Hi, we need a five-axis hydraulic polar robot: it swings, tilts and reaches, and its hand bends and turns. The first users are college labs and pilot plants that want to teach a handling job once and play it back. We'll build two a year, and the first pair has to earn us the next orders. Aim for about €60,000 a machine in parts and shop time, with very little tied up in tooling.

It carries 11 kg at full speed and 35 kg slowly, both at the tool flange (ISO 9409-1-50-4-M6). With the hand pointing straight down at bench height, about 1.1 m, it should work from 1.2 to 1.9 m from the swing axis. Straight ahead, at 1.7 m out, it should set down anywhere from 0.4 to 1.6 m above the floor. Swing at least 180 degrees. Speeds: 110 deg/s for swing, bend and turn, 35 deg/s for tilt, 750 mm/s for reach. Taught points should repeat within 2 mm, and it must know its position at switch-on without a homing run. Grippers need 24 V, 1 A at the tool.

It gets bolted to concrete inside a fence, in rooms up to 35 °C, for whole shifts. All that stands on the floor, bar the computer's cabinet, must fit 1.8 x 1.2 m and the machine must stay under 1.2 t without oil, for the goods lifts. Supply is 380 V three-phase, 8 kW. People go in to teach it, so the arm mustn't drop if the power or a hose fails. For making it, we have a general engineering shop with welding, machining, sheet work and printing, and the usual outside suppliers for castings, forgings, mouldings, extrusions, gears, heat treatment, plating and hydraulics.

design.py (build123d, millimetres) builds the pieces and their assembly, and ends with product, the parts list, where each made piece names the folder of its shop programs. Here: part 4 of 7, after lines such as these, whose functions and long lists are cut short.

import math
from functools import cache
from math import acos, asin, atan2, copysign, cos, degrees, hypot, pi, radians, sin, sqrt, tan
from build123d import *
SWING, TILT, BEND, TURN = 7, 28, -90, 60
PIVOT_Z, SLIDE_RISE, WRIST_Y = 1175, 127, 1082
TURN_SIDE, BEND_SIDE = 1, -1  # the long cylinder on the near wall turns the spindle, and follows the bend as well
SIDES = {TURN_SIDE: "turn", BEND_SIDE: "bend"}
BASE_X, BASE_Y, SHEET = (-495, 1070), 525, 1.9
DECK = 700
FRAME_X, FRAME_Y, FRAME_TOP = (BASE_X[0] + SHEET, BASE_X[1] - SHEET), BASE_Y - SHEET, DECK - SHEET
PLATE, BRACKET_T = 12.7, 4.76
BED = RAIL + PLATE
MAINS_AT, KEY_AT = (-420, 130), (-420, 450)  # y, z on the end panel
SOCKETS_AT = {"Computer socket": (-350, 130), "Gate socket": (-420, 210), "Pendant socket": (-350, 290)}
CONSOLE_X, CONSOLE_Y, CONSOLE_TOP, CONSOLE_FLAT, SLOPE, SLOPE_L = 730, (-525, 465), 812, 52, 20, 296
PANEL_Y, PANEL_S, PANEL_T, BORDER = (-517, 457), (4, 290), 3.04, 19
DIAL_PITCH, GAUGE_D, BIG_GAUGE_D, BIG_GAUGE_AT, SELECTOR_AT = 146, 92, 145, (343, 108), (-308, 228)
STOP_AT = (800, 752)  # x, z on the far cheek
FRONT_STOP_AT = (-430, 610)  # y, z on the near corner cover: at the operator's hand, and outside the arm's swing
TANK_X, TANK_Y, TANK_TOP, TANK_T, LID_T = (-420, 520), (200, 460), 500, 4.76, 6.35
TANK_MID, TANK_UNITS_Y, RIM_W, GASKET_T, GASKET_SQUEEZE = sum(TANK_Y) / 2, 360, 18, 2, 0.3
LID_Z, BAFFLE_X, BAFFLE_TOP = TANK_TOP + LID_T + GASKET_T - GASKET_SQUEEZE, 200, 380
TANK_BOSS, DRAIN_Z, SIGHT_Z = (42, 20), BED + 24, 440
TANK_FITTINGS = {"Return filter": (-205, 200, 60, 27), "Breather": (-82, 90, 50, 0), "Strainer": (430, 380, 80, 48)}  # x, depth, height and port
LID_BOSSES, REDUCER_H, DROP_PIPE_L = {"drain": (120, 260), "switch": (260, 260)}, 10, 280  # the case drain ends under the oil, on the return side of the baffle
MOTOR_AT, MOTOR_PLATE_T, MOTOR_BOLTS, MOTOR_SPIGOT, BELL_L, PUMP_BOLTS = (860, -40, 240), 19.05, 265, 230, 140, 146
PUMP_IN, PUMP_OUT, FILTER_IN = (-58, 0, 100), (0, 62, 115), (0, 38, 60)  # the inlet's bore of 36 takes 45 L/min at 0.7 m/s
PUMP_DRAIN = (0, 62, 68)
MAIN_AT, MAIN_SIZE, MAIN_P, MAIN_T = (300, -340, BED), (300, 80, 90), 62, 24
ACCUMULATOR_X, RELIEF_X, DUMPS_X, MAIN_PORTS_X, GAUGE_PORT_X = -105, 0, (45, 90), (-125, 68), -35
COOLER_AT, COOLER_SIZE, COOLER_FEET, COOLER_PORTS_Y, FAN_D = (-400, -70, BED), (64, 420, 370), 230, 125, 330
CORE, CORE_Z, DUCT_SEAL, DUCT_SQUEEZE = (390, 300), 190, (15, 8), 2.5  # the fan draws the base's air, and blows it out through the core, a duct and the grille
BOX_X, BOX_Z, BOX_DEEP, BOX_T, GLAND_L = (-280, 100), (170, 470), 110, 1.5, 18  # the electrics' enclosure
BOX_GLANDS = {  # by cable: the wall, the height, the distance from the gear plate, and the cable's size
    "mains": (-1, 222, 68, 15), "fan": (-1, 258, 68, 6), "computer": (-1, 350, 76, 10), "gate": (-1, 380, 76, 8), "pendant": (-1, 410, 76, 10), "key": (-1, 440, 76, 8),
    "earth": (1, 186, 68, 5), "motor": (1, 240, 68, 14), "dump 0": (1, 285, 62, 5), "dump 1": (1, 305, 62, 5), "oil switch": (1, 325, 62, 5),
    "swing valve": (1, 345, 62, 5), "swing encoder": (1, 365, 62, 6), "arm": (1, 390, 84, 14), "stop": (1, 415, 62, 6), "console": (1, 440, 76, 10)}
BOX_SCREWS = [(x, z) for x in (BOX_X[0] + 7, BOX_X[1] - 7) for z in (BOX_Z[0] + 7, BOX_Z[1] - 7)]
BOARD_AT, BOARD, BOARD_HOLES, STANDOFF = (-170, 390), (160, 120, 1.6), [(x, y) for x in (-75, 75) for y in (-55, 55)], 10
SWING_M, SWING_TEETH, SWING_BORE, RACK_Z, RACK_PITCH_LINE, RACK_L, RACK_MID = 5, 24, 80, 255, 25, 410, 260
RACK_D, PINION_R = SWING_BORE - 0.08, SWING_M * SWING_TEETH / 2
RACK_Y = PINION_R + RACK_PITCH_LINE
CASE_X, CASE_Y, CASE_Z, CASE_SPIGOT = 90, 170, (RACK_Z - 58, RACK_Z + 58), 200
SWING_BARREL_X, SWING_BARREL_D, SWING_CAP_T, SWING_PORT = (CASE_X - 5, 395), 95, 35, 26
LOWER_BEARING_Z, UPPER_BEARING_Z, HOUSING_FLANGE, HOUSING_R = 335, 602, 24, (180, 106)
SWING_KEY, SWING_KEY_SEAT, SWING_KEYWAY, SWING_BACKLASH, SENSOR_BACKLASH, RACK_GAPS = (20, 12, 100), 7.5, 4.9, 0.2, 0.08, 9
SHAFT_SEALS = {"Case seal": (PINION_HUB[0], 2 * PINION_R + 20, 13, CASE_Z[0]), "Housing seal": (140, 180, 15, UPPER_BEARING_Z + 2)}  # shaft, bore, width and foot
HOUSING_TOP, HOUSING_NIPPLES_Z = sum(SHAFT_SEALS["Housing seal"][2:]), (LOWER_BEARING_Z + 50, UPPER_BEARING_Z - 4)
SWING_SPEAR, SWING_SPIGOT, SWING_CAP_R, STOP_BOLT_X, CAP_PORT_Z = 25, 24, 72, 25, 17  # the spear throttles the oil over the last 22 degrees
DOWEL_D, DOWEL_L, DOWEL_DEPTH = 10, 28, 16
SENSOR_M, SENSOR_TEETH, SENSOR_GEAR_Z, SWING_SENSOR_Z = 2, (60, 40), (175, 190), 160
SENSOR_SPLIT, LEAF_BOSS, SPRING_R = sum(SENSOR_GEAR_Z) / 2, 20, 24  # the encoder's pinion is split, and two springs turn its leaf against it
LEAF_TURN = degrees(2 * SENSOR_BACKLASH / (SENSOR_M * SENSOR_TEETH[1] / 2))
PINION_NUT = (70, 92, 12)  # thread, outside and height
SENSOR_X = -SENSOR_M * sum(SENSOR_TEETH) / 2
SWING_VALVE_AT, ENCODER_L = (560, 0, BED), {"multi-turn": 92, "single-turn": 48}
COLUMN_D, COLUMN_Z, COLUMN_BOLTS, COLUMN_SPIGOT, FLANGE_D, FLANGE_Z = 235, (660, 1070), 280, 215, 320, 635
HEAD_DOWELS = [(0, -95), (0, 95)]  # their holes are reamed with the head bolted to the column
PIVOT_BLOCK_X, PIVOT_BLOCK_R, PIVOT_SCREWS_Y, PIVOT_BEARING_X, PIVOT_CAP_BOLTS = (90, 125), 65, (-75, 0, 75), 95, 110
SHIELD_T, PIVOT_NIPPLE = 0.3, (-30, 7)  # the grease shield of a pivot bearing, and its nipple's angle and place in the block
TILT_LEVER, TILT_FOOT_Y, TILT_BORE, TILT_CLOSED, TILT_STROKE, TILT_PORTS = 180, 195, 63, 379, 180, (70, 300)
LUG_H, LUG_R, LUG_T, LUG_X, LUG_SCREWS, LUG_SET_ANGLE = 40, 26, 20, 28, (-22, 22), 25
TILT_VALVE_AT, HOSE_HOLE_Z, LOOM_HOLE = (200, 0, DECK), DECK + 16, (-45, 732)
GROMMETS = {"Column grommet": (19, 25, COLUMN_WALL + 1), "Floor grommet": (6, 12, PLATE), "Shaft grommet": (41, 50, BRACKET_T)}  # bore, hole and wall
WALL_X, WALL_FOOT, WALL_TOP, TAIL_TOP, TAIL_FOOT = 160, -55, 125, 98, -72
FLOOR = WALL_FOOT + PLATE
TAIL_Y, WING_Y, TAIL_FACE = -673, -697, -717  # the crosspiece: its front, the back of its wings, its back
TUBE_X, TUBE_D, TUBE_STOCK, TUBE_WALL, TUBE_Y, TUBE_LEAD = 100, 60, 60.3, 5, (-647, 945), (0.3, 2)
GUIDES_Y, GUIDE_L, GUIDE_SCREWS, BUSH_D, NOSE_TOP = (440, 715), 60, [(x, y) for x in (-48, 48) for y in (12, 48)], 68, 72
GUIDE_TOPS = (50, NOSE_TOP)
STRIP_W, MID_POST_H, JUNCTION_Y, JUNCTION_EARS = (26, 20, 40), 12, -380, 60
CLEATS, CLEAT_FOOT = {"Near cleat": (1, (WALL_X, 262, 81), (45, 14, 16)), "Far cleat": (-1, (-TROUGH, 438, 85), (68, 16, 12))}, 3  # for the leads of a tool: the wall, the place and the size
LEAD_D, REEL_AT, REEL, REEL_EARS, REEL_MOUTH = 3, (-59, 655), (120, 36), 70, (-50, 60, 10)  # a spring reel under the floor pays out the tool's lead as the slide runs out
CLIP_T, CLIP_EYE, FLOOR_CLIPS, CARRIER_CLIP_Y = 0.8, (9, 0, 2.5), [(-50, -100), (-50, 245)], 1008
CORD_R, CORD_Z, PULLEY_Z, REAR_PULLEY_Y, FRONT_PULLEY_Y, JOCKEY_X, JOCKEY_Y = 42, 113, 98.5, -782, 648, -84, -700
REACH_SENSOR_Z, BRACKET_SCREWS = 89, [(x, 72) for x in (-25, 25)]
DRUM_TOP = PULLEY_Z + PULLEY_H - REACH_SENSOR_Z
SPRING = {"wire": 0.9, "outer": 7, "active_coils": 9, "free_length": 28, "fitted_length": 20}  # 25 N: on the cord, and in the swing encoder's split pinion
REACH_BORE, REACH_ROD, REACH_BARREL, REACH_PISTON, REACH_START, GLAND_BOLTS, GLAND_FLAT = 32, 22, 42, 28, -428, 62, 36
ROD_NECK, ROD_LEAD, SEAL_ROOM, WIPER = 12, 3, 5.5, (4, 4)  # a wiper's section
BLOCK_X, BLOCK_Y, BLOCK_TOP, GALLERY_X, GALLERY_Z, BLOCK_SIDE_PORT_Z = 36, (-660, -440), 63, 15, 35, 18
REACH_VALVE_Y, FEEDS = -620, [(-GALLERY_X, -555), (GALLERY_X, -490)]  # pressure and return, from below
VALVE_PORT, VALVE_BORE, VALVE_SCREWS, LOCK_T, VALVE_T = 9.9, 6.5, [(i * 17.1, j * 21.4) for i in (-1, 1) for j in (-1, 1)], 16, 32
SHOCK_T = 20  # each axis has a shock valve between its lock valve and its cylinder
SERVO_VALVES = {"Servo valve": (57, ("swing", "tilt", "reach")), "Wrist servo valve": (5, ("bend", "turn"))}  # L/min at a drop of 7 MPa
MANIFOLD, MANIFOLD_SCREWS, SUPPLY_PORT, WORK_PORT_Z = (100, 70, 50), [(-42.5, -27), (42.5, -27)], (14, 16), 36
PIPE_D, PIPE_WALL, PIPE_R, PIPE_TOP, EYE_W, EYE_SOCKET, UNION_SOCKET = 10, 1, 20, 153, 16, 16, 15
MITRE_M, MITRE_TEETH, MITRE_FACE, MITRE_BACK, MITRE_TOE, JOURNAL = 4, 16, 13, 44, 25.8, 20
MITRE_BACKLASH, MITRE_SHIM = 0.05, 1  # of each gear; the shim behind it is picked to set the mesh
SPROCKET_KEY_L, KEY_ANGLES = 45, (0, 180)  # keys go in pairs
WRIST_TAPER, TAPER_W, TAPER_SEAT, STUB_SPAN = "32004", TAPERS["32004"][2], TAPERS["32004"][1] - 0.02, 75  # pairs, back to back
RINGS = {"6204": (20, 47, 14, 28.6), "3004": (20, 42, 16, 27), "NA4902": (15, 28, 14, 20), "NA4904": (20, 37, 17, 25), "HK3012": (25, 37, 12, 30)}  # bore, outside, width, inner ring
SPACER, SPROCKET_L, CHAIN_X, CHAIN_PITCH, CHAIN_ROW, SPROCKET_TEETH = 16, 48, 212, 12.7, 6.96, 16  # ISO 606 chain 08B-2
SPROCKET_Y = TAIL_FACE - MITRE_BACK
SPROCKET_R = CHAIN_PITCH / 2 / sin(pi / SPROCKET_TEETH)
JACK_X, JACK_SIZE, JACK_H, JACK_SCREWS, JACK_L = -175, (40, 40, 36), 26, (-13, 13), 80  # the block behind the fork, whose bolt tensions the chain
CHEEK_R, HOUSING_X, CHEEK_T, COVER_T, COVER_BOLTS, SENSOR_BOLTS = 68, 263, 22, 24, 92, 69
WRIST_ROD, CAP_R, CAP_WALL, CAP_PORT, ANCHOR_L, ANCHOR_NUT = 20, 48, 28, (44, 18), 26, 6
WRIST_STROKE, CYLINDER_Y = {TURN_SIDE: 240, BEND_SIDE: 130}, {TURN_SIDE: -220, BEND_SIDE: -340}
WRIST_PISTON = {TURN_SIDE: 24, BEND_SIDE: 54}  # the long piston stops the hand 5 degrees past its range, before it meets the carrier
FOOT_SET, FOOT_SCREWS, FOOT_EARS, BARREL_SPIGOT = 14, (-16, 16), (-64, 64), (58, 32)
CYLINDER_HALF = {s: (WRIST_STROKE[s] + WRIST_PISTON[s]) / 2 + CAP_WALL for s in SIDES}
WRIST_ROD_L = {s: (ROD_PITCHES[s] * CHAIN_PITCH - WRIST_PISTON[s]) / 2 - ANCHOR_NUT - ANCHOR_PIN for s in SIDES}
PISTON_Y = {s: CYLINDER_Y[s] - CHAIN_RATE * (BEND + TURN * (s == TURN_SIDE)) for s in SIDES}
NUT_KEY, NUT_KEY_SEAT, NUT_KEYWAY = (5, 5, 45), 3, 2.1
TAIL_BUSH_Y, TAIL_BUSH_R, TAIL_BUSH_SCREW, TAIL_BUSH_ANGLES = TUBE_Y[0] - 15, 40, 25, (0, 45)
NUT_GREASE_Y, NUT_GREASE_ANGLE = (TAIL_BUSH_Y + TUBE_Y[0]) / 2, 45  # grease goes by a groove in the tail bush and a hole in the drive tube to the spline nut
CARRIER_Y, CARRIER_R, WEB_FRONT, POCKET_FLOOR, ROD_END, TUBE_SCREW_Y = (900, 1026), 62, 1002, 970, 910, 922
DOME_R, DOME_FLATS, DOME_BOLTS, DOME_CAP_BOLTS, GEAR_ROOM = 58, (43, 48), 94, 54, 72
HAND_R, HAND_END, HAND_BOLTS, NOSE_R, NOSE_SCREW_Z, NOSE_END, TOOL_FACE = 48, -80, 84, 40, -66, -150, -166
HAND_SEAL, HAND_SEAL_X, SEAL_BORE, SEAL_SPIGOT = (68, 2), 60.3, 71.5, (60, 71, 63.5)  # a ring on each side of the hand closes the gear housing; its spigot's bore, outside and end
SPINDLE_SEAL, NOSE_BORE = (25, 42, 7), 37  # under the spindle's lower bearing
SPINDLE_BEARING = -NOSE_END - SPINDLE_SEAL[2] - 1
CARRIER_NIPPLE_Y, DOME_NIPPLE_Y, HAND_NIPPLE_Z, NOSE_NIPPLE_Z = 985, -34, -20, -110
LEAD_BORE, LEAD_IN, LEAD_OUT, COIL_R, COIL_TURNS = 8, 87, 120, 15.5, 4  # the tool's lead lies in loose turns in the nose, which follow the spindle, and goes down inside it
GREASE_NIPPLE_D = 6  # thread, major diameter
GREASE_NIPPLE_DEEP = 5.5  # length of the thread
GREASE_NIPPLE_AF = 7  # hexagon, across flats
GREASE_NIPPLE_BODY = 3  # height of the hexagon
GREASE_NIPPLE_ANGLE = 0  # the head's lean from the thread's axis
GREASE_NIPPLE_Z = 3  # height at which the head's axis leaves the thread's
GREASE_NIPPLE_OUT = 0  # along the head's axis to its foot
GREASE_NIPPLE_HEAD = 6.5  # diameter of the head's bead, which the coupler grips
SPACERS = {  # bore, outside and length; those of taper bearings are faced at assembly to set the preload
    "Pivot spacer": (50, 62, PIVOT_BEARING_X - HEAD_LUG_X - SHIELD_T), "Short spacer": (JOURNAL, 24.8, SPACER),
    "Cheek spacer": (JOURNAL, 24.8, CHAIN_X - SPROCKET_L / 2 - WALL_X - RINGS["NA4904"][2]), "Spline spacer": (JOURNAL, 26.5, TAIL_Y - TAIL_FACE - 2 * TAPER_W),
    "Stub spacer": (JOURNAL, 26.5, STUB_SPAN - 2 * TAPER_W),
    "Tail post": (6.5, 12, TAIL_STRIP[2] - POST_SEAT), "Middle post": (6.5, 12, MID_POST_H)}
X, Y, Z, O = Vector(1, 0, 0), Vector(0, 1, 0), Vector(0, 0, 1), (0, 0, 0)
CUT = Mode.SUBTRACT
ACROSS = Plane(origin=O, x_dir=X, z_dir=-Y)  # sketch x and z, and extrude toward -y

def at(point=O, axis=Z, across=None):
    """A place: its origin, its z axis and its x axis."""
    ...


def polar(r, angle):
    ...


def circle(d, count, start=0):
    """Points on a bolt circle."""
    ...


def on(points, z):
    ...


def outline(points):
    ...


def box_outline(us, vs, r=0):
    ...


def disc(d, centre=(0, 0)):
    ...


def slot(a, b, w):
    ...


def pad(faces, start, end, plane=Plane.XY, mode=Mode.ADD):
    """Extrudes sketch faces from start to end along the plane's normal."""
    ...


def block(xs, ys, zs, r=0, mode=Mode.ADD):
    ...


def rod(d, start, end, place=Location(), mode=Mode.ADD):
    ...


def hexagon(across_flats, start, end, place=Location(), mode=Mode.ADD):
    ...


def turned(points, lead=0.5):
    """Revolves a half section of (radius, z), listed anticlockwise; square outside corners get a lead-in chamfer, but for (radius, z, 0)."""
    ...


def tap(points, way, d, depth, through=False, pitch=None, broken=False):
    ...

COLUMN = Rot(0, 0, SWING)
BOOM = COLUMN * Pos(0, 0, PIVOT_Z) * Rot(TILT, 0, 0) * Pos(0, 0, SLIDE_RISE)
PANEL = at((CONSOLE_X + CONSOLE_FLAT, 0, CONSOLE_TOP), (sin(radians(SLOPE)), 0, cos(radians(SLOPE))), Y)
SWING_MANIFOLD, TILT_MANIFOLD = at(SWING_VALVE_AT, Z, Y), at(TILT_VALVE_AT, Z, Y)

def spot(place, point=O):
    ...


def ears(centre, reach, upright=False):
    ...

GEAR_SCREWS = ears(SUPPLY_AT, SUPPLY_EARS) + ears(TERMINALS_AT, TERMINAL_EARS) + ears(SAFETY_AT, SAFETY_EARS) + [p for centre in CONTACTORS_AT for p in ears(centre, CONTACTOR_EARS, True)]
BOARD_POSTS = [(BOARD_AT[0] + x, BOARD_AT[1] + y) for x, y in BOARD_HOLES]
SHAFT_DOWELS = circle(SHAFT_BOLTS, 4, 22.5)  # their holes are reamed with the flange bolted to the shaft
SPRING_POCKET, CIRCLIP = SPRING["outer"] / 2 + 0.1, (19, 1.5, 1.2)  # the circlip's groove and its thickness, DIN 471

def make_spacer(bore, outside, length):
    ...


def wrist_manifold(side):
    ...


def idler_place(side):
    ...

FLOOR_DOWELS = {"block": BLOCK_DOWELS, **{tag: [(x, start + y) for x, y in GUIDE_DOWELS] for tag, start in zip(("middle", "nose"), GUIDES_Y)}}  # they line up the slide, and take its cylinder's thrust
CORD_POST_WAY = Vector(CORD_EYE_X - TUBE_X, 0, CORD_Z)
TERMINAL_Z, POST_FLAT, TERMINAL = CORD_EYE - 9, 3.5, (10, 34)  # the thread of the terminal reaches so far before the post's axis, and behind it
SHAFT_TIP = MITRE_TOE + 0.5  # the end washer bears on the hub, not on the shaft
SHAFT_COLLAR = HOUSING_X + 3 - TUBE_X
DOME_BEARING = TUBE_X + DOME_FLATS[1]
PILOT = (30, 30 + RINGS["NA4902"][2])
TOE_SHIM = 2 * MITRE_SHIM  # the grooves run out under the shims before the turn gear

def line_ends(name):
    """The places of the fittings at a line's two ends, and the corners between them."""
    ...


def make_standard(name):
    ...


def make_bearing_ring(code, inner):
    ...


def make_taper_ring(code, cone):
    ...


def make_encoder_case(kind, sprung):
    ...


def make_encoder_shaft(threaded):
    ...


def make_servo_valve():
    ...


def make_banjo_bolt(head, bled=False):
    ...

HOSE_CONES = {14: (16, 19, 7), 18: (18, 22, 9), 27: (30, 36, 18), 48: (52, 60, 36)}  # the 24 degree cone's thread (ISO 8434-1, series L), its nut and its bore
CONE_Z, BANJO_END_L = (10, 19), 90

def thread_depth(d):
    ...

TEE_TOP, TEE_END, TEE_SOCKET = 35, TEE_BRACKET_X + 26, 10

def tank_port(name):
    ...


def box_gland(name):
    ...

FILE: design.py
@cache
def make_enclosure():
    with BuildPart() as part:
        block(BOX_X, BOX_Z, (0, BOX_DEEP), 4)
        block((BOX_X[0] + BOX_T, BOX_X[1] - BOX_T), (BOX_Z[0] + BOX_T, BOX_Z[1] - BOX_T), (BOX_T, BOX_DEEP), 4 - BOX_T, CUT)
        pad([disc(13, p) for p in BOX_SCREWS], BOX_DEEP - 16, BOX_DEEP)
        tap(on(BOX_SCREWS, BOX_DEEP), -Z, 4, 10)
        pad([disc(4.5, p) for p in GEAR_SCREWS] + [disc(3.4, p) for p in BOARD_POSTS], 0, BOX_T, mode=CUT)
        for name, (*place, d) in BOX_GLANDS.items():
            hexagon(d + 10, 0, 5, box_gland(name))
            rod(d + 8, 5, GLAND_L, box_gland(name))
            rod(d + 0.4, -BOX_T, GLAND_L, box_gland(name), CUT)
    return part.part


@cache
def make_enclosure_lid():
    with BuildPart() as part:
        block(BOX_X, BOX_Z, (0, BOX_T), 4)
        pad([disc(4.5, p) for p in BOX_SCREWS], 0, BOX_T, mode=CUT)
    return part.part


@cache
def make_standoff():
    with BuildPart() as part:
        hexagon(5.5, 0, STANDOFF)
        rod(3, -5, 0)
        rod(3, STANDOFF - 6, STANDOFF, mode=CUT)
    return part.part


@cache
def make_cord_terminal():
    with BuildPart() as part:
        rod(4, -TERMINAL[0], TERMINAL[1])
        hexagon(6, -TERMINAL[0] - 4, -TERMINAL[0])
        rod(4.5, -TERMINAL[0] - 20, -TERMINAL[0] - 4)
    return part.part


def make_grease_nipple_nipple():
    lean = math.radians(GREASE_NIPPLE_ANGLE)
    along = (math.sin(lean), 0, math.cos(lean))
    with BuildPart() as nipple:
        Cylinder(GREASE_NIPPLE_D / 2, GREASE_NIPPLE_DEEP, align=(Align.CENTER, Align.CENTER, Align.MAX))
        chamfer(nipple.edges().group_by(Axis.Z)[0], 0.6)
        with BuildSketch():
            RegularPolygon(GREASE_NIPPLE_AF / 2, 6, major_radius=False, rotation=30)  # a flat faces +x
        extrude(amount=GREASE_NIPPLE_BODY)
        with BuildSketch(Plane(origin=(0, 0, GREASE_NIPPLE_Z), x_dir=(along[2], 0, -along[0]), z_dir=(0, -1, 0))):  # half the head
            f = GREASE_NIPPLE_OUT
            Polygon((0, 0), (3, 0), (3, f), (2.45, f + 1.4), (2.45, f + 2.8), (GREASE_NIPPLE_HEAD / 2, f + 3.8), (GREASE_NIPPLE_HEAD / 2, f + 4.9), (1.6, f + 7.5), (0, f + 7.5), align=None)
        revolve(axis=Axis((0, 0, GREASE_NIPPLE_Z), along))
        with Locations(Plane(origin=(0, 0, GREASE_NIPPLE_Z), x_dir=(along[2], 0, -along[0]), z_dir=along).offset(GREASE_NIPPLE_OUT + 7.5)):
            Cylinder(1, 1, mode=Mode.SUBTRACT)
            with Locations((0, 0, -0.9)):
                Sphere(0.9)  # the ball that closes it
        with Locations((0, 0, -GREASE_NIPPLE_DEEP)):
            Cylinder(1.25, GREASE_NIPPLE_DEEP + GREASE_NIPPLE_Z, align=(Align.CENTER, Align.CENTER, Align.MIN), mode=Mode.SUBTRACT)
    return nipple.part


@cache
def make_cleat(long, wide, high):
    with BuildPart() as part:
        pad(slot(((wide - long) / 2, 0), ((long - wide) / 2, 0), wide), 0, CLEAT_FOOT)
        block((wide - long / 2, long / 2 - wide), (-wide / 2, wide / 2), (0, high), 2)
        pad(disc(6, (0, high - 5)), -wide, wide, ACROSS, CUT)
        pad([disc(4.5, p) for p in ears(O, (long - wide) / 2)], 0, CLEAT_FOOT, mode=CUT)
    return part.part


@cache
def make_lead_reel():
    with BuildPart() as part:
        (d, high), (x, y, z) = REEL, REEL_MOUTH
        turned([(0, 0), (d / 2, 0), (d / 2, high, 6), (0, high)], 0)
        pad(slot((-REEL_EARS, 0), (REEL_EARS, 0), 16), 0, 3)
        rod(14, 0, y, at((x, 0, z), -Y))  # the lead's mouth
        pad([disc(5.5, p) for p in ears(O, REEL_EARS)], 0, 3, mode=CUT)
    return part.part


@cache
def make_lead_clip():
    with BuildPart() as part:
        eye, _, high = CLIP_EYE
        pad(outline([(-4.5, -4.5, 4), (eye, -4.5), (eye, 4.5), (-4.5, 4.5, 4)]), 0, CLIP_T)
        rod(2 * high, -4.5, 4.5, at(CLIP_EYE, Y))
        rod(LEAD_D, -4.5, 4.5, at(CLIP_EYE, Y), CUT)
        rod(4.5, 0, CLIP_T, mode=CUT)
    return part.part


LEAD_GLAND_H, PLUG_L = 14, 44


@cache
def make_lead_gland():
    with BuildPart() as part:
        turned([(LEAD_D / 2, -6), (4, -6), (4, 0), (5, 0), (5, LEAD_GLAND_H, 2), (LEAD_D / 2, LEAD_GLAND_H)], 0)
        hexagon(11, 0, 3)
        rod(LEAD_D, 0, 3, mode=CUT)
    return part.part


@cache
def make_encoder_plug():
    with BuildPart() as part:
        turned([(3, 0), (6, 0), (9, 8), (9, 15), (11, 15), (11, 29), (9, 29), (9, PLUG_L - 8), (6, PLUG_L), (3, PLUG_L)])
    return part.part


@cache
def make_gauge(d, what):
    with BuildPart() as part:
        r = d / 2
        if what == "case":
            turned([(0, -42), (7, -42), (7, -30), (r - 8.7, -30), (r - 8.7, 0), (r, 0), (r, 2), (r - 7, 2), (r - 7.5, 9), (r - 11, 9), (r - 11, 3), (0, 3)], 0)
            pad([disc(3.4, p) for p in circle(d - 7, 3, 90)], 0, 2, mode=CUT)
        elif what == "dial":
            rod(d - 22, 3, 4)
            pad([Rot(0, 0, a) * box_outline((r - 19, r - 13), (-0.5, 0.5)) for a in range(-45, 226, 27)], 3.6, 4, mode=CUT)
        else:
            pad(Rot(0, 0, 225) * outline([(-10, -1.8), (r - 15, -0.4), (r - 15, 0.4), (-10, 1.8)]), 5, 6)
            rod(d / 11, 4, 20 if d == BIG_GAUGE_D else 7)  # the big gauge has a knob there
    return part.part


@cache
def make_meter():
    with BuildPart() as part:
        block((-26, 26), (-24, 24), (0, 12), 2)
        rod(40, -20, 0)
        pad([Pos(0, -15) * Rot(0, 0, a) * box_outline((24, 30), (-0.4, 0.4)) for a in range(50, 131, 10)] + [disc(10, (0, -15))], 11.5, 12, mode=CUT)
    return part.part


PANEL_PARTS = {  # the thread of the bush, its length, and the half section in front of the panel
    "lamp": (12, 22, [(9.5, 0), (9.5, 4), (7, 4), (7, 15, 6), (0, 15)]),
    "toggle": (12, 20, [(9, 0), (9, 3), (5, 3), (5, 9), (2, 9), (3.5, 27, 2), (0, 27)]),
    "trimmer": (12, 18, [(11, 0), (11, 3), (7, 4), (6, 15), (0, 15)]),
    "selector": (22, 22, [(18, 0), (18, 8), (33, 8), (33, 34, 2), (0, 36)]),
    "key": (22, 45, [(15, 0), (15, 12), (9, 12), (9, 18), (0, 18)]),
    "stop": (22, 40, [(15, 0), (15, 14), (20, 16), (20, 28, 7), (0, 30)]),
    "gland": (25, 10, [(16.5, 0), (16.5, 8), (14, 8), (14, 30, 5), (0, 30)]),
    "socket": (32, 14, [(21, 0), (21, 4), (16, 4), (16, 20), (13, 20), (13, 8), (0, 8)]),
}


@cache
def make_panel_part(kind):
    with BuildPart() as part:
        thread, long, front = PANEL_PARTS[kind]
        turned([(0, -long), (thread / 2, -long), (thread / 2, 0), *front], 0)
        if kind == "gland":
            rod(16, -long, 30, mode=CUT)
        if kind == "key":
            block((-1, 1), (-4, 4), (2, 18), mode=CUT)
    return part.part


# ======== Fitting

COPIES, BOUGHT = [], {}  # each copy's name, body, place and tag; the standard parts' names


def fit(name, shape, body, places, tag=None, side=0, frame=Location()):
    """Copies of a piece on a body, noted for the product's lists."""
    places = [frame * p for p in (places if isinstance(places, list) else [places])]
    for place in places:
        number = 1 + sum(c["piece"] == name for c in COPIES)
        COPIES.append({"name": f"{name}-{number}", "piece": name, "body": body, "place": place, "tag": tag, "side": side})
    return [place * shape for place in places]


def boom(name, shape, places, body="boom", tag=None):
    return fit(name, shape, body, places, tag, frame=BOOM)


def both(name, shape, places, body="boom", tag=None):
    """On both sides of the boom; a body that starts with a blank is that side's own."""
    return [c for s in SIDES for c in fit(name, shape, SIDES[s] + body if body[0] == " " else body, places(s), tag, s, BOOM)]


def std(name, size):
    BOUGHT[name] = size
    return name, make_standard(size)


def row(points, axis=Z, place=Location()):
    return [place * at(p, axis) for p in points]


def lift(place, z):
    return place * Pos(0, 0, z)


def xyz(place, point=O):
    return [round(v, 3) for v in spot(place, point)]


def way(place, direction):
    return [round(v, 6) for v in spot(place, direction) - spot(place)]


def half_tooth(place):
    return place * Rot(0, 0, 180 / MITRE_TEETH)


# Shafts that carry a mitre gear: the origin is the gear's apex, z runs along the shaft and a groove is on +x.
def sprocket_axle(s):
    return at((s * TUBE_X, SPROCKET_Y, 0), s * X, Y)


def spline_axle(s):
    return half_tooth(at((s * TUBE_X, SPROCKET_Y, 0), Y))


def stub_axle(s):
    return at((s * TUBE_X, WRIST_Y, 0), -Y, way(spline_axle(s), X))


def tube_axle(s, y):
    return at((s * TUBE_X, y, 0), Y, way(spline_axle(s), X))


def wrist_axle(s):
    return at((0, WRIST_Y, 0), s * X, Y)


def outer_axle(s):
    return at((s * TUBE_X, WRIST_Y, 0), -s * X, Y)


def gear_on(axle):
    return axle * Rot(180, 0, 0)


def key_on(axle, z, angle=0):
    return axle * Rot(0, 0, angle) * Pos(JOURNAL / 2 - 3.5, 0, z)


def washer_on(axle):
    return lift(axle, MITRE_TOE) * Rot(180, 0, 0)


def taper_pair(axle, start, end):
    """Two wrist taper bearings back to back, with their cones' outer faces at start and end."""
    return lift(axle, start + TAPER_W) * Rot(180, 0, 0), lift(axle, end - TAPER_W)


def dome(s):
    return at((s * TUBE_X, WRIST_Y, 0), Y, s * X)


def cover(s):
    return at((s * HOUSING_X, SPROCKET_Y, 0), s * X, Y)


def cylinder(s, end, ys=CYLINDER_Y):
    """On a wrist cylinder's axis, with z toward its end and x outward."""
    return at((s * CHAIN_X, ys[s], SPROCKET_R), end * Y, s * X)


def piston_face(s, end):
    return lift(cylinder(s, end, PISTON_Y), WRIST_PISTON[s] / 2)


def anchor(s, end):
    return lift(piston_face(s, end), WRIST_ROD_L[s] + ANCHOR_NUT)


def cap(s, end):
    return cap_face(s, end) * Rot(180, 0, 0)


def cap_face(s, end):
    return lift(cylinder(s, end), CYLINDER_HALF[s])


def foot(s, end):
    return at((s * WALL_X, CYLINDER_Y[s] + end * (CYLINDER_HALF[s] - FOOT_SET), SPROCKET_R), s * X, Y)


def rack(s):
    return at((RACK_MID - s * PINION_R * radians(SWING), s * RACK_Y, RACK_Z), X, -s * Y)


def swing_cap(s):
    return at((SWING_BARREL_X[1], s * RACK_Y, RACK_Z), X, Y)


def valve(where):
    """The valve face, in the product's frame."""
    return (BOOM * at((0, REACH_VALVE_Y, BLOCK_TOP)) if where == "reach" else MANIFOLDS[where]) * Rot(0, 0, 180 * (where != "bend"))


def lock_valve(where):
    return lift(valve(where), SHOCK_T)


def servo_valves(name):
    return each(name, make_servo_valve(), {axis: (lift(lock_valve(axis), LOCK_T), VALVES[axis]) for axis in SERVO_VALVES[name][1]})


def work_port(manifold, end, across=None):
    return manifold * at((end * MANIFOLD[0] / 2, end * VALVE_PORT, WORK_PORT_Z), end * X, across)


def supply_port(manifold, s):
    return manifold * at((s * SUPPLY_PORT[0], MANIFOLD[1] / 2, SUPPLY_PORT[1]), Y)


def on_panel(points, z=PANEL_T):
    return [PANEL * Pos(y, -s, z) for y, s in points]


def behind_panel(points):
    return [p * Rot(180, 0, 0) for p in on_panel(points, 0)]


ENDS, WRIST_SHAFTS = (1, -1), {TURN_SIDE: "turn shaft", BEND_SIDE: "hand"}
VALVES = {"swing": "base", "tilt": "column", "reach": "boom", "bend": "boom", "turn": "boom"}
SPINDLE = half_tooth(at((0, WRIST_Y, 0), -Z))
PIVOT = {s: at((0, 0, -SLIDE_RISE), s * X, s * Y) for s in SIDES}
PIVOT_SHAFT = COLUMN * at((0, 0, PIVOT_Z), -X, -Y)
TILT_FOOT, TILT_HEAD = spot(COLUMN, (0, TILT_FOOT_Y, DECK + LUG_H)), spot(BOOM, (0, TILT_LEVER, WALL_FOOT - LUG_H))
TILT_BARREL, TILT_ROD = (at(p, TILT_HEAD - TILT_FOOT, way(COLUMN, X)) for p in (TILT_FOOT, TILT_HEAD))
FOOT_LUGS = [COLUMN * at((s * LUG_X, TILT_FOOT_Y, DECK), X, Y) for s in SIDES]
BOOM_LUGS = [BOOM * at((s * LUG_X, TILT_LEVER, WALL_FOOT), X, -Y) for s in SIDES]
SENSOR_PINION = Pos(SENSOR_X, 0, 0) * Rot(0, 0, 180 / SENSOR_TEETH[1] - SWING * SENSOR_TEETH[0] / SENSOR_TEETH[1] - LEAF_TURN / 2)
LEAF_SPRINGS = [SENSOR_PINION * Rot(0, 0, angle) * at((SPRING_R, -SPRING["fitted_length"] / 2, SENSOR_SPLIT), Y) for angle in KEY_ANGLES]

ENCODERS = {  # its place, the body of its case and that of its shaft
    "swing": (at((SENSOR_X, 0, SWING_SENSOR_Z), Z, -X), "base", "swing sensor"),
    "tilt": (BOOM * lift(PIVOT[-1], PIVOT_BLOCK_X[1] + COVER_T) * Rot(180, 0, 0), "boom", "column"),
    "reach": (BOOM * at((0, REAR_PULLEY_Y, REACH_SENSOR_Z)), "boom", "reach sensor"),
    **{axis: (BOOM * lift(cover(s), COVER_T) * Rot(180, 0, 0), "boom", f"{axis} sprocket") for s, axis in SIDES.items()},
}
BEARINGS = {  # by size and use: the place, the body of the inner ring and that of the outer ring
    "6204": {("cheek", s): (lift(sprocket_axle(s), SHAFT_COLLAR - RINGS["6204"][2]), f"{axis} sprocket", "boom") for s, axis in SIDES.items()},
    "NA4904": {("cheek", s): (lift(sprocket_axle(s), WALL_X - TUBE_X), f"{axis} sprocket", "boom") for s, axis in SIDES.items()},
    "3004": {("dome", s): (lift(wrist_axle(s), DOME_BEARING - RINGS["3004"][2]), WRIST_SHAFTS[s], "slide") for s in SIDES},
    "HK3012": {("hand", 0): (lift(wrist_axle(TURN_SIDE), MITRE_BACK), "turn shaft", "hand")},
    "NA4902": {("pilot", 0): (lift(wrist_axle(BEND_SIDE), PILOT[0]), "turn shaft", "hand")},
}
TAPER_PAIRS = {  # by use: the axle, the pair's ends along it, the body of the cones, and the body and the piece that hold the cups
    **{("spline", s): (spline_axle(s), MITRE_BACK, TAIL_Y - SPROCKET_Y, f"{axis} spline", "boom", "Crosspiece") for s, axis in SIDES.items()},
    **{("tube", s): (stub_axle(s), MITRE_BACK + SPACER, MITRE_BACK + SPACER + STUB_SPAN, f"{axis} tube", "slide", "Wrist carrier") for s, axis in SIDES.items()},
    ("spindle", 0): (SPINDLE, MITRE_BACK, SPINDLE_BEARING, "spindle", "hand", "Spindle nose"),
}
MITRES = {  # each gear's axle and body
    **{(tag, s): (axle(s), f"{axis} {tag}") for s, axis in SIDES.items() for tag, axle in (("sprocket", sprocket_axle), ("spline", spline_axle), ("tube", stub_axle))},
    ("spindle", 0): (SPINDLE, "spindle"),
}
AXLE_GEARS = {("inner", 0): (wrist_axle(TURN_SIDE), "turn gear"), **{("outer", s): (outer_axle(s), WRIST_SHAFTS[s]) for s in SIDES}}
SHAFT_ENDS = {**{use: (washer_on(axle), body) for use, (axle, body) in MITRES.items()}, **{("outer", s): (lift(wrist_axle(s), DOME_BEARING), WRIST_SHAFTS[s]) for s in SIDES}}
CAP_SCREWS = circle(DOME_CAP_BOLTS, 4, 45)
CLIPS = {  # of the tool's lead, by use: the places and the body; the last is under a screw of the far housing cap
    "floor": (row(on(FLOOR_CLIPS, FLOOR), Z, BOOM), "boom"), "carrier": ([BOOM * at((BEND_SIDE * TUBE_X, CARRIER_CLIP_Y, -CARRIER_R), -Z, BEND_SIDE * X)], "slide"),
    "cap": ([BOOM * wrist_axle(BEND_SIDE) * at((*CAP_SCREWS[1], DOME_BEARING + 5), Z, Y)], "slide")}
LEAD_REEL, LEAD_GLAND = BOOM * at((*REEL_AT, WALL_FOOT), -Z), BOOM * at((-NOSE_R, WRIST_Y, -LEAD_IN), -X)
ENCODER_PLUG = BOOM * at((0, REAR_PULLEY_Y - 3, REACH_SENSOR_Z - ENCODER_L["multi-turn"] - 10), (0, -1, -2))  # it hangs on its lead
LINES = [f"{side} {kind} line" for kind in ("pressure", "return", "front", "rear") for side in ("Near", "Far")] + ["Reach line"]
EYES = {name: line_ends(name)[0][:1 if name.split()[1] in ("pressure", "return") else 2] for name in LINES}
TILT_EYES = [work_port(COLUMN * TILT_MANIFOLD, end, Z) for end in ENDS] + [TILT_BARREL * at((46, 0, z), X, across) for z, across in zip(TILT_PORTS, (Z - Y * 0.2, -Z - Y * 0.5))]
BANJOS = {name: ([BOOM * p for p in places], "boom") for name, places in EYES.items()}
HOSE_BANJOS = {"tilt valve": (TILT_EYES[:2], "column"), "tilt cylinder": (TILT_EYES[2:], "tilt barrel")}
BLED = LINES[4:8]  # these have a bleed valve in the bolt at the manifold
BOLT_HEADS = {"Banjo bolt": 7, "Bleed bolt": 7, "Burst valve": 14}
BANJO_BOLTS = {
    "Banjo bolt": {**{name: (places[name in BLED:], body) for name, (places, body) in BANJOS.items()}, "tilt valve": HOSE_BANJOS["tilt valve"]},
    "Bleed bolt": {name: (BANJOS[name][0][:1], "boom") for name in BLED}, "Burst valve": {"tilt cylinder": HOSE_BANJOS["tilt cylinder"]},
}
MANIFOLDS = {"swing": lift(SWING_MANIFOLD, MANIFOLD[2]), "tilt": COLUMN * lift(TILT_MANIFOLD, MANIFOLD[2]), **{axis: BOOM * lift(wrist_manifold(s), MANIFOLD[2]) for s, axis in SIDES.items()}}
MOTOR = at(MOTOR_AT, -Y, X)
BELL, PUMP = lift(MOTOR, MOTOR_PLATE_T), lift(MOTOR, MOTOR_PLATE_T + BELL_L)
MAIN, COOLER = Pos(*MAIN_AT), Pos(*COOLER_AT)
FILTER = MAIN * at((MAIN_SIZE[0] / 2, 0, MAIN_P), X, Y)
TANK_UNITS = {name: Pos(x, TANK_UNITS_Y, LID_Z + LID_T) * Rot(0, 0, -90 * bool(port_d)) for name, (x, below, above, port_d) in TANK_FITTINGS.items()}
TANK_BOSSES = [at((TANK_X[0], TANK_MID, z), -X) for z in (DRAIN_Z, SIGHT_Z)]
DRAIN_REDUCER, OIL_SWITCH = (Pos(*p, LID_Z + LID_T + TANK_BOSS[1]) for p in LID_BOSSES.values())
DRAIN_UNION = DRAIN_REDUCER * at((0, 0, -thread_depth(27)), -Z)
DUCT_HALVES = [at((FRAME_X[0], COOLER_AT[1], BED + CORE_Z), X, s * Y) for s in SIDES]
CORD_POST = lift(at((TUBE_X, TAIL_BUSH_Y + TAIL_BUSH_SCREW, 0), CORD_POST_WAY, Y), TUBE_D / 2)
CORD_TERMINAL = CORD_POST * at((0, 0, TERMINAL_Z), -X)
SPRING_END = POST_FLAT + SPRING["fitted_length"]
JUNCTION = BOOM * at((0, JUNCTION_Y, WALL_FOOT), -Z)
GUIDE_BUSHES = {"middle": row([(s * TUBE_X, GUIDES_Y[0], 0) for s in SIDES], -Y, BOOM), "nose": row([(s * TUBE_X, GUIDES_Y[1] + GUIDE_L, 0) for s in SIDES], Y, BOOM)}  # the wipers face away from each other
NIPPLES = {  # by use: the places and the body
    "case": (at((-CASE_X, 0, RACK_Z), -X), "base"), "housing": (row([(0, -HOUSING_R[1], z) for z in HOUSING_NIPPLES_Z], -Y), "base"),
    "pivot": ([BOOM * PIVOT[s] * at((*polar(PIVOT_BLOCK_R, PIVOT_NIPPLE[0]), PIVOT_BLOCK_X[0] + PIVOT_NIPPLE[1]), polar(1, PIVOT_NIPPLE[0])) for s in SIDES], "boom"),
    **{tag: (row([(s * TUBE_X, y + GUIDE_L / 2, top) for s in SIDES], Z, BOOM), "boom") for tag, y, top in zip(GUIDE_BUSHES, GUIDES_Y, GUIDE_TOPS)},
    "spline nut": ([BOOM * at((s * TUBE_X, NUT_GREASE_Y, 0), Y, CORD_POST_WAY) * Rot(0, 0, NUT_GREASE_ANGLE) * at((TAIL_BUSH_R, 0, 0), X) for s in SIDES], "slide"),
    "carrier": (row([(s * TUBE_X, CARRIER_NIPPLE_Y, -CARRIER_R) for s in SIDES], -Z, BOOM), "slide"), "dome": ([BOOM * dome(s) * at((0, DOME_R, DOME_NIPPLE_Y), Y) for s in SIDES], "slide"),
    "hand": ([BOOM * at((0, WRIST_Y + HAND_R, HAND_NIPPLE_Z), Y), BOOM * at((-NOSE_R, WRIST_Y, NOSE_NIPPLE_Z), -X)], "hand"),
}
MAINS, KEY, STOP = at((BASE_X[0], *MAINS_AT), -X), at((BASE_X[0], *KEY_AT), -X), at((STOP_AT[0], CONSOLE_Y[1], STOP_AT[1]), Y)
SOCKETS, FRONT_STOP = {name: at((BASE_X[0], *p), -X) for name, p in SOCKETS_AT.items()}, at((BASE_X[1], *FRONT_STOP_AT), X)
TEES = {s: COLUMN * Pos(0, s * SUPPLY_PORT[0], HOSE_HOLE_Z) for s in SIDES}
ENCODER_KINDS = {"Turn encoder": ("multi-turn", ["turn"]), "Reach encoder": ("multi-turn", ["reach"]), "Encoder": ("single-turn", ["tilt", "bend"]), "Swing encoder": ("single-turn", ["swing"])}
SPRUNG_ENCODERS = ("Turn encoder", "Encoder")  # their shafts are clamped in shafts that have bearings of their own
HOSE_SIZES = {48: "Suction", 27: "Large", 18: "Medium", 14: "Small"}
HOSE_PORTS = {  # by thread: the place of each hose end, and its body
    48: {"suction": (TANK_UNITS["Strainer"] * tank_port("Strainer"), "base"), "pump in": (PUMP * at(PUMP_IN, -X), "base")},
    27: {"pump out": (PUMP * at(PUMP_OUT, Y), "base"), "filter": (FILTER * at(FILTER_IN, Y), "base"), "drain": (MAIN * at((-MAIN_SIZE[0] / 2, 0, MAIN_T), -X), "base"),
         "cooler in": (COOLER * at((0, -COOLER_PORTS_Y, COOLER_SIZE[2])), "base"), "cooler out": (COOLER * at((0, COOLER_PORTS_Y, COOLER_SIZE[2])), "base"),
         "tank": (TANK_UNITS["Return filter"] * tank_port("Return filter"), "base")},
    18: {**{f"main 0 {z}": (MAIN * at((MAIN_PORTS_X[0], MAIN_SIZE[1] / 2, z), Y), "base") for z in (MAIN_P, MAIN_T)},
         **{f"boom {k}": (BOOM * at((*p, FLOOR), -Z), "boom") for k, p in enumerate(FEEDS)},
         **{f"tee {end} {s}": (lift(TEES[s] * at(O, out), TEE_TOP - CONE_Z[1]), "column") for end, out in (("top", Z), ("foot", -Z)) for s in SIDES}},
    14: {"case": (PUMP * at(PUMP_DRAIN, Y), "base"), "drop pipe": (lift(DRAIN_REDUCER, REDUCER_H), "base"),
         **{f"main 1 {z}": (MAIN * at((MAIN_PORTS_X[1], MAIN_SIZE[1] / 2, z), Y), "base") for z in (MAIN_P, MAIN_T)},
         **{f"{name} {s}": (place, "base") for s in SIDES for name, place in (
             ("swing feed", supply_port(SWING_MANIFOLD, s)), ("swing work", work_port(SWING_MANIFOLD, s)), ("swing cap", swing_cap(s) * at((0, SWING_CAP_R - 2, CAP_PORT_Z), Y)))}},
}
TAPPINGS = {  # in the order of the gauges; the last goes to the big one, through the selector
    "pump": lift(FILTER, 100), "return": MAIN * at((GAUGE_PORT_X, MAIN_SIZE[1] / 2, MAIN_T), Y),
    **{f"swing {s}": swing_cap(s) * Pos(-SWING_PORT, 0, SWING_CAP_T) for s in (-1, 1)}, "supply": MAIN * at((GAUGE_PORT_X, MAIN_SIZE[1] / 2, MAIN_P), Y),
}

DOWELS = {  # by use: the places, the body, and the piece that they are pressed into
    "flange": (row(on(SHAFT_DOWELS, FLANGE_Z - DOWEL_L / 2), Z, COLUMN), "column", "Swing shaft"), "head": (row(on(HEAD_DOWELS, COLUMN_Z[1] - DOWEL_L / 2), Z, COLUMN), "column", "Column"),
    **{tag: (row(on(points, WALL_FOOT), Z, BOOM), "boom", "Boom floor") for tag, points in FLOOR_DOWELS.items()},
    **{f"jack {s}": (BOOM * idler_place(s) * Pos(JACK_X, 0, -PLATE), "boom", "Near wall" if s > 0 else "Far wall") for s in SIDES},
}


def rings(code, inner):
    name = f"Bearing {code} {'inner' if inner else 'outer'} ring"
    return [c for (tag, s), (place, *bodies) in BEARINGS[code].items() for c in fit(name, make_bearing_ring(code, inner), bodies[not inner], place, tag, s, BOOM)]


def tapers(cone):
    name, shape = f"Wrist bearing {'cone' if cone else 'cup'}", make_taper_ring(WRIST_TAPER, cone)
    return [c for (tag, s), use in TAPER_PAIRS.items() for end, place in zip(("near", "far"), taper_pair(*use[:3])) for c in fit(name, shape, use[4 - cone], place, f"{tag} {end}", s, BOOM)]


def taper_spacers(name, tag):
    return by_use(name, make_spacer(*SPACERS[name]), {key: (lift(use[0], use[1] + TAPER_W), use[3]) for key, use in TAPER_PAIRS.items() if key[0] == tag})


def encoders(name, shaft):
    kind, axes = ENCODER_KINDS[name]
    return each(f"{name} {'shaft' if shaft else 'case'}", make_encoder_shaft(axes == ["reach"]) if shaft else make_encoder_case(kind, name in SPRUNG_ENCODERS), {axis: (ENCODERS[axis][0], ENCODERS[axis][1 + shaft]) for axis in axes})


def by_use(name, shape, table, where=lambda place: place):
    return [c for (tag, s), (place, body) in table.items() for c in fit(name, shape, body, where(place), tag, s, BOOM)]


def shim_on(axle):
    return lift(axle, MITRE_BACK - MITRE_SHIM)


def each(name, shape, table):
    """From a table of tag: (places, body)."""
    return [c for tag, (places, body) in table.items() for c in fit(name, shape, body, places, tag)]


def banjo_bolts(name):
    return each(name, make_banjo_bolt(BOLT_HEADS[name], name == "Bleed bolt"), {tag: ([lift(p, EYE_W) for p in places], body) for tag, (places, body) in BANJO_BOLTS[name].items()})


# ======== Lists for the product

CREAM, BLUE, RED, GREY, BLACK = "#efeadb paint", "#8ec4de paint", "#a5321f paint", "#6d7175 paint", "black paint"
S235, C45, ALLOY, LIGHT, IRON = "mild steel S235", "steel C45", "alloy steel 42CrMo4", "aluminium 6061-T6", "cast iron"
MADE = {  # material and finish
    (S235, CREAM): ["Base rail", "Top rail", "Cross rail", "Stand rail", "End rail", "Frame post", "Bed", "Swing stand", "Motor plate", "Tank side", "Tank end", "Tank drain end", "Tank baffle", "Tank boss", "Tank rim", "Tank lid", "Turntable"],
    ("rubber NBR", "black rubber"): ["Lid gasket"],
    ("steel DC01", CREAM): ["Far deck cover", "Near deck cover", "Collar half", "Far corner cover", "Near corner cover", "End panel", "Duct half", "Console deck", "Deck hatch"],
    ("steel DC01", BLUE): ["Console hood", "Near console cheek", "Far console cheek"],
    ("steel DC01", "#d3e0e4 paint"): ["Instrument panel"],
    ("steel DC01", BLACK): ["Panel bezel"],
    ("steel DC01", "zinc steel"): ["Gear plate", "Sensor stand", "Hose stand", "Tee bracket", "Bearing keeper", "Gear guard", "Guard end"],
    (S235, GREY): ["Rack sleeve", "Sleeve end"],
    (IRON, GREY): ["Rack case", "Bearing housing"],
    (IRON, RED): ["Column", "Column head"],
    (S235, "#3b2119 paint"): ["Tail strip"],
    (S235, "blackened steel"): ["Swing flange", "Swing cap", "Tilt lug", "Wrist cap", "Reach cap", "Main manifold", "Boom manifold", "Valve manifold", "Pivot spacer", "Short spacer", "Long spacer", "Spindle spacer",
                                "Cheek spacer", "Spline spacer", "Stub spacer", "Timing washer", "Jack block"],
    (S235, "zinc steel"): ["Cylinder foot", "Idler fork"],
    ("structural steel S355", "steel"): ["Swing barrel", "Reach barrel", "Turn barrel", "Bend barrel", "Drive tube"],
    (C45, "chrome"): ["Sliding tube", "Reach rod", "Turn rod", "Bend rod"],
    (C45, "blackened steel"): ["Sensor wheel", "Sensor pinion", "Pinion leaf", "Tail sprocket", "Idler sprocket", "End washer", "Tilt pin", "Pivot shaft"],
    (C45, "steel"): ["Tool stub"],
    (ALLOY, "blackened steel"): ["Sprocket shaft", "Drive stub", "Turn shaft", "Bend trunnion"],
    (ALLOY, "steel"): ["Swing shaft", "Swing pinion", "Swing rack", "Spindle", "Cord post"],
    ("case-hardening steel 16MnCr5", "blackened steel"): ["Mitre gear", "Axle gear"],
    ("acetal (POM)", "white plastic"): ["Shaft liner"],
    (IRON, "steel"): ["Reach piston", "Turn piston", "Bend piston", "Reach gland"],
    ("phosphor bronze", "bronze"): ["Guide bush", "Tail bush", "Gland bush", "Reach bush"],
    ("spring steel", "steel"): ["Preload spring"],
    ("stainless steel 304", "steel"): ["Guide shim"],
    ("copper", "copper"): ["Tail post", "Middle post", "Tilt feed line", "Drop pipe", *LINES],
    (LIGHT, "aluminium"): ["Pivot block", "Pivot cap", "Pivot sensor cap", "Near wall", "Far wall", "Boom floor", "Boom rib", "Crosspiece", "Middle guide", "Nose guide", "Sensor cover", "Middle strip", "Front strip",
                           "Front post", "Pulley bridge", "Pulley bracket", "Sensor pulley", "Front pulley", "Wrist carrier", "Centring ring", "Gear housing", "Housing cap", "Hand shell", "Hand cover", "Seal ring", "Spindle nose"],
    (LIGHT, "#3a3036 paint"): ["Jockey pulley"],
    ("aluminium A356", "aluminium"): ["Near tail housing", "Far tail housing"],
    ("FR4", "green plastic"): ["Amplifier board"],
}


def thread(male, d, pitch, start, end):
    ends = [list(p) if isinstance(p, tuple) else [0, 0, p] for p in (start, end)]
    return {"male": male, "d": d, "pitch": pitch, "from": ends[0], "to": ends[1]}


def stud(d, long):
    return thread(True, d, 2 if d > 20 else 1.5, 0, -long)


def socket(d, point, into):
    return thread(False, d, 2 if d > 20 else 1.5, point, tuple(Vector(point) + into * (18.5 if d > 20 else 12.5)))


def cone(male, d, start, end):
    return thread(male, HOSE_CONES[d][0], 2 if d > 20 else 1.5, start, end)


def unit(name, finish, grams=None, *threads, material="steel"):
    return {"bought": name, "finish": finish, "material": material, **({"grams": grams} if grams else {}), **({"threads": list(threads)} if threads else {})}


def panel_unit(name, finish, grams, kind, pitch=1):
    return unit(name, finish, grams, thread(True, PANEL_PARTS[kind][0], pitch, 0, -10), material="ABS")


def nut(d, pitch, high, name="panel nut"):
    return unit(f"{name} M{d}x{pitch}", "zinc steel", None, thread(False, d, pitch, 0, high))


def seal(size):
    return unit(f"ORING {size}", "black rubber", material="rubber NBR")


MOTOR_NAME, PUMP_NAME = "three-phase motor IEC 132M B5, 380 V 7.5 kW 1450 rpm", "pressure-compensated vane pump 45 cm3 with volume stop, set to 45 L/min and 6.5 MPa, SAE B"
UNITS = {
    **{f"{piece} {what}": unit(f"pressure gauge {d} mm, 0 to 10 MPa, front flange", finish, grams * d // 92, material="stainless steel 304" if what == "case" else "aluminium")
       for piece, d, rim in (("Gauge", GAUGE_D, "chrome"), ("Big gauge", BIG_GAUGE_D, "blackened steel")) for what, finish, grams in (("case", rim, 330), ("dial", "white paint", 10), ("pointer", BLACK, 1))},
    "Valve current meter": unit("moving-coil panel meter 20-0-20 mA", "#e6e0cf plastic", 70, thread(True, 40, 1, 0, -10), material="ABS"),
    **{f"{colour} lamp": panel_unit(f"pilot lamp 24 V 1 W {colour.lower()}", f"{colour.lower()} plastic", 9, "lamp") for colour in ("Yellow", "Green", "Red")},
    "Toggle switch": panel_unit("toggle switch 24 V 6 A", "black plastic", 12, "toggle"),
    "Start switch": panel_unit("toggle switch with spring return, normally open, 24 V 6 A", "black plastic", 12, "toggle"),
    "Trimmer": panel_unit("potentiometer 10 k with knob", "#d8d8d8 plastic", 12, "trimmer"),
    "Gauge selector": unit("gauge isolator valve 10 MPa with knob", "aluminium", 420, thread(True, 22, 1, 0, -10), material="aluminium"),
    "Stop button": panel_unit("emergency stop button 22 mm, latching, two normally closed contacts with positive opening, 24 V 10 A", "red plastic", 60, "stop"),
    "Mains gland": panel_unit("cable gland M25 with clamp", "black plastic", 22, "gland", 1.5),
    "Computer socket": panel_unit("keyed circular socket, 37 pins", "aluminium", 45, "socket", 1.5),
    "Gate socket": panel_unit("keyed circular socket, 10 pins, 24 V 5 A", "aluminium", 45, "socket", 1.5),
    "Pendant socket": panel_unit("keyed circular socket, 19 pins, 24 V 5 A", "aluminium", 45, "socket", 1.5),
    "Key switch": panel_unit("key switch 22 mm, two positions, key free in both, four changeover contacts, 24 V 6 A", "chrome", 90, "key"),
    "Meter nut": nut(40, 1, 5), "Panel nut": nut(12, 1, 2.5), "Bush nut": nut(22, 1, 2.5), "Gland nut": nut(25, 1.5, 3.5), "Socket nut": nut(32, 1.5, 4),
    "Bearing nut": nut(100, 2, 18, "self-locking shaft nut"), "Pinion nut": nut(PINION_NUT[0], 2, PINION_NUT[2], "self-locking shaft nut"), "Stop nut": nut(16, 2, 9, "sealing lock nut"),
    **{name: unit(f"rubber grommet {bore} x {d}, for a wall of {wall:g}", "black rubber", material="rubber NBR") for name, (bore, d, wall) in GROMMETS.items()},
    "Pump motor": unit(MOTOR_NAME, "#4f6b78 paint", 67000), "Motor shaft": unit(MOTOR_NAME, "steel"), "Pump shaft": unit(PUMP_NAME, "steel"),
    "Bell housing": unit("bell housing, flange 300 to SAE B", "aluminium", 4200, *(thread(False, 12, 1.75, (*p, BELL_L), (*p, BELL_L - 22)) for p in circle(PUMP_BOLTS, 2)), material="aluminium"),
    "Coupling": unit("jaw coupling 38 to 22 with keyways", "steel", 2300, thread(False, 8, 1.25, (-40, 0, 18), (-19, 0, 18)), thread(False, 8, 1.25, (0, 40, 80), (0, 11, 80))),
    "Vane pump": unit(PUMP_NAME, "#4f6b78 paint", 14200, socket(27, PUMP_OUT, -Y), socket(48, PUMP_IN, X), socket(14, PUMP_DRAIN, -Y)),
    "Drain reducer": unit("thread reducer M27x2 to M14x1.5, tapped through, with seal", "zinc steel", None, stud(27, 15), thread(False, 14, 1.5, REDUCER_H, -15)),
    "Oil switch": unit("level and temperature switch M27x2 for a tank's lid, 24 V 1 A, opens on low oil and at 65 C", "brass", 240, stud(27, 15), material="brass"),
    "Return filter": unit("tank-top return filter 100 L/min, with gasket", "aluminium", 1600, socket(27, tuple(spot(tank_port("Return filter"))), -X), material="aluminium"),
    "Breather": unit("filler breather with dipstick, with gasket", "chrome", 500), "Sight glass": unit("oil sight glass M27x2 with seal", "aluminium", 30, stud(27, 15), material="aluminium"),
    "Strainer": unit("tank-top suction strainer 160 L/min, with gasket", "aluminium", 2300, socket(48, tuple(spot(tank_port("Strainer"))), -X), material="aluminium"),
    "Pressure filter": unit("pressure filter 10 micron with check valve, 16 MPa", "blackened steel", 5200, stud(27, 15), socket(27, FILTER_IN, -Y), socket(14, (0, 0, 100), -Z)),
    "Accumulator": unit("hydraulic bladder accumulator 6 L, 21 MPa, charged to 4.7 MPa", "#b03a2e paint", 18000, stud(27, 15)),
    "Relief valve": unit("cartridge relief valve, set to 7.5 MPa", "zinc steel", 330, stud(27, 15)),
    "Dump valve": unit("cartridge dump valve, normally open, with position switch, 24 V 18 W", "blackened steel", 520, stud(27, 15)),
    "Main plug": unit("screw plug M27x2 with seal", "zinc steel", None, stud(27, 15)),
    "Screw plug": unit("screw plug M12x1.5 with seal", "zinc steel", None, stud(12, 10)),
    "Cooler": unit("air-blast oil cooler 0.2 kW/K with guarded blowing fan 380 V 180 W", BLACK, 14000, *(socket(27, (0, s * COOLER_PORTS_Y, COOLER_SIZE[2]), -Z) for s in SIDES), material="aluminium"),
    "Duct seal": unit("self-adhesive foam strip {}x{}".format(*DUCT_SEAL), "black rubber", material="foam"),
    "Standoff": unit("hexagon standoff M3x10, male and female", "brass", None, thread(True, 3, 0.5, 0, -5), thread(False, 3, 0.5, STANDOFF, STANDOFF - 6), material="brass"),
    "Power supply": unit("enclosed power supply 380 V to 24 V 6.5 A 150 W", "aluminium", 700, material="aluminium"),
    "Contactor": unit("contactor 380 V 18 A with mirror contact, switch, overload relay and fuses for motor, fan and power supply, coil 24 V", "#8a8d90 plastic", 650, material="PA6"),
    "Second contactor": unit("contactor 380 V 18 A with mirror contact, coil 24 V", "#8a8d90 plastic", 380, material="PA6"),
    "Safety relay": unit("safety relay 24 V 2.5 W, category 4: two channels with cross-fault detection, monitored start, feedback loop, three force-guided contacts 6 A", "yellow plastic", 300, material="PA6"),
    "Terminal strip": unit("terminal strip in three tiers, 120 ways, three of them fused, 24 V 10 A", "#c9c2a8 plastic", 190, material="PA6"),
    "Enclosure": unit("steel enclosure 380x300x110, IP65, with cable glands", "#b9bcb8 paint", None, *(thread(False, 4, 0.7, (*p, BOX_DEEP), (*p, BOX_DEEP - 10)) for p in BOX_SCREWS)),
    "Enclosure lid": unit("steel lid 380x300 with gasket, for the enclosure", "#b9bcb8 paint"),
    "Junction box": unit("junction box with keyed plugs, 24 V", "#3c4a3f paint", 330, material="aluminium"),
    **{f"{piece} bearing {what}": unit(f"taper roller bearing {code}", "steel") for piece, code in (("Swing", "30220"), ("Pivot", "30210")) for what in ("cup", "cone")},
    **{f"Wrist bearing {what}": unit(f"taper roller bearing {WRIST_TAPER} X", "steel") for what in ("cup", "cone")},
    **{f"Bearing {code} {ring} ring": unit(name, "steel") for ring in ("inner", "outer") for code, name in (
        ("3004", "double-row angular contact bearing 3004-2RS, 20x42x16"), ("NA4904", "needle roller bearing NA4904-2RS, 20x37x17"),
        ("NA4902", "needle roller bearing NA4902-2RS, 15x28x14"), ("HK3012", "drawn cup needle bearing HK3012 with inner ring, 25x37x12"))},
    **{f"Bearing 6204 {ring} ring": {"bought": "BEARING 6204"} for ring in ("inner", "outer")},
    **{name: unit("parallel key DIN 6885 A {}x{}x{}".format(*size), "steel") for name, size in (("Swing key", SWING_KEY), ("Sprocket key", (6, 6, SPROCKET_KEY_L)), ("Nut key", NUT_KEY))},
    "Gear shim": unit(f"shim ring DIN 988 20x28x{MITRE_SHIM}", "steel"), "Axle shim": unit(f"shim ring DIN 988 25x35x{MITRE_SHIM}", "steel"),
    "Trunnion shim": unit(f"shim ring DIN 988 28x40x{MITRE_SHIM}", "steel"), "Toe shim": unit(f"support ring DIN 988 25x35x{TOE_SHIM}", "steel"),
    "Swing piston seal": seal("72x5"), "Swing cap seal": seal("72x5"), "Reach cap seal": seal("16x2.5"), "Reach barrel seal": seal("42x3"), "Reach piston seal": seal("27x3"),
    "Wrist barrel seal": seal("53x3"), "Wrist piston seal": seal("27x3"), "Piston face seal": seal("12x1.5"), "Hand seal": seal("{}x{}".format(*HAND_SEAL)),
    "Reach rod seal": unit("loaded lip rod seal 22x30x5", "black rubber", material="rubber NBR"), "Wrist rod seal": unit("loaded lip rod seal 20x28x5", "black rubber", material="rubber NBR"),
    **{f"{piece} wiper": unit(f"press-in rod wiper {d}x{d + 2 * WIPER[0]}x{WIPER[1]}", "black rubber", material="rubber NBR") for piece, d in (("Reach", REACH_ROD), ("Wrist", WRIST_ROD), ("Guide", TUBE_D))},
    "Grease nipple": unit("grease nipple M6, DIN 71412 A, straight", "zinc steel", 3.1, thread(True, 6, 1, 0, -5.5)),
    **{name: unit("rotary shaft seal DIN 3760 A {}x{}x{}".format(*size[:3]), "black rubber", material="rubber NBR") for name, size in (*SHAFT_SEALS.items(), ("Spindle seal", SPINDLE_SEAL))},
    "Grease shield": unit("steel grease shield for taper roller bearing 30210", "zinc steel"), "Leaf circlip": unit(f"circlip DIN 471 {LEAF_BOSS}x{CIRCLIP[2]}", "blackened steel") | {"flexible": True},
    "Tilt cylinder barrel": unit("hydraulic cylinder 63/36 x 180, eye ends for 30 mm pins, 160 bar", "steel", 6200, *(socket(14, (46, 0, z), -X) for z in TILT_PORTS)),
    "Tilt cylinder rod": unit("hydraulic cylinder 63/36 x 180, eye ends for 30 mm pins, 160 bar", "chrome", 3300),
    "Pulley bush": unit("sintered bush 10x16x25", "bronze", material="sintered bronze"), "Idler bush": unit("sintered bush 16x22x32", "bronze", material="sintered bronze"),
    "Pulley pin": unit("shoulder screw ISO 7379 10x25 M8", "zinc steel", None, thread(True, 8, 1.25, -25, -38)),
    "Cord terminal": unit("threaded swage terminal M4 for 2 mm wire rope", "steel", None, thread(True, 4, 0.7, TERMINAL[1], -TERMINAL[0])),
    "Drum nut": unit("high hexagon nut M8, brass", "brass", None, thread(False, 8, 1.25, 0, 12), material="brass"),

    **{name: unit(f"cable cleat {use[2][0]} long, for a lead of 6", "black plastic", material="PA6") for name, use in CLEATS.items()},
    "Lead reel": unit("spring cable reel with slip ring, 1.5 m of two-core lead, 24 V 3 A", "black plastic", 450, material="PA6"),
    "Lead clip": unit(f"cushioned P-clip for a lead of {LEAD_D}", "zinc steel"),
    "Lead gland": unit(f"cable gland M8 for a lead of {LEAD_D}", "brass", None, thread(True, 8, 1.25, 0, -6), material="brass"),
    "Encoder plug": unit("keyed in-line plug and socket, 19 pins", "aluminium", 40, material="aluminium"),
    "Idler pin": unit("shoulder screw ISO 7379 16x40 M12", "zinc steel", None, thread(True, 12, 1.75, -40, -58)),
    "Near chain": unit("roller chain 08B-2, duplex, for the turn drive", "blackened steel"), "Far chain": unit("roller chain 08B-2, duplex, for the bend drive", "blackened steel"),
    "Chain anchor": unit("chain anchor bolt M12 for 08B-2", "zinc steel", None, thread(True, 12, 1.75, 0, -24)),
    "Ball spline shaft": unit("preloaded ball spline 25, end machined to order", "steel", None, thread(False, 6, 1, SHAFT_TIP, SHAFT_TIP + 14)),
    "Ball spline nut": unit("preloaded ball spline 25, end machined to order", "steel"),
    **{f"{piece} {what}": unit(f"{kind} absolute encoder, 15 bits, 24 V" + ", with stator coupling" * (piece in SPRUNG_ENCODERS), finish if what == "case" else "steel", grams,
                               *[thread(True, 8, 1.25, DRUM_TOP + 10, DRUM_TOP - 1)] * ((piece, what) == ("Reach encoder", "shaft")), material="aluminium" if what == "case" else "steel")
       for (piece, (kind, _)), finish in zip(ENCODER_KINDS.items(), ("#e9e2d2 paint", "#2b2623 paint", "#77726e paint", "#77726e paint")) for what, grams in (("case", 5 * ENCODER_L[kind]), ("shaft", 22))},
    "Lock valve": unit("sandwich lock valve, pilot operated, size 03", "#7a6a55 paint", 420),
    "Shock valve": unit("sandwich cross-port relief valve with make-up checks, size 03, 40 L/min, set to 7.5 MPa", "#4a4038 paint", 530),
    **{name: unit(f"two-stage flapper servo valve, size 03, {flow} L/min, coil 15 mA", "aluminium", 620, material="aluminium") for name, (flow, axes) in SERVO_VALVES.items()},
    "Banjo eye": unit("banjo eye 14 for 10 mm line", "blackened steel"),
    "Banjo hose end": unit("crimped banjo hose end 14 for DN8, with swivel nut", "zinc steel"),
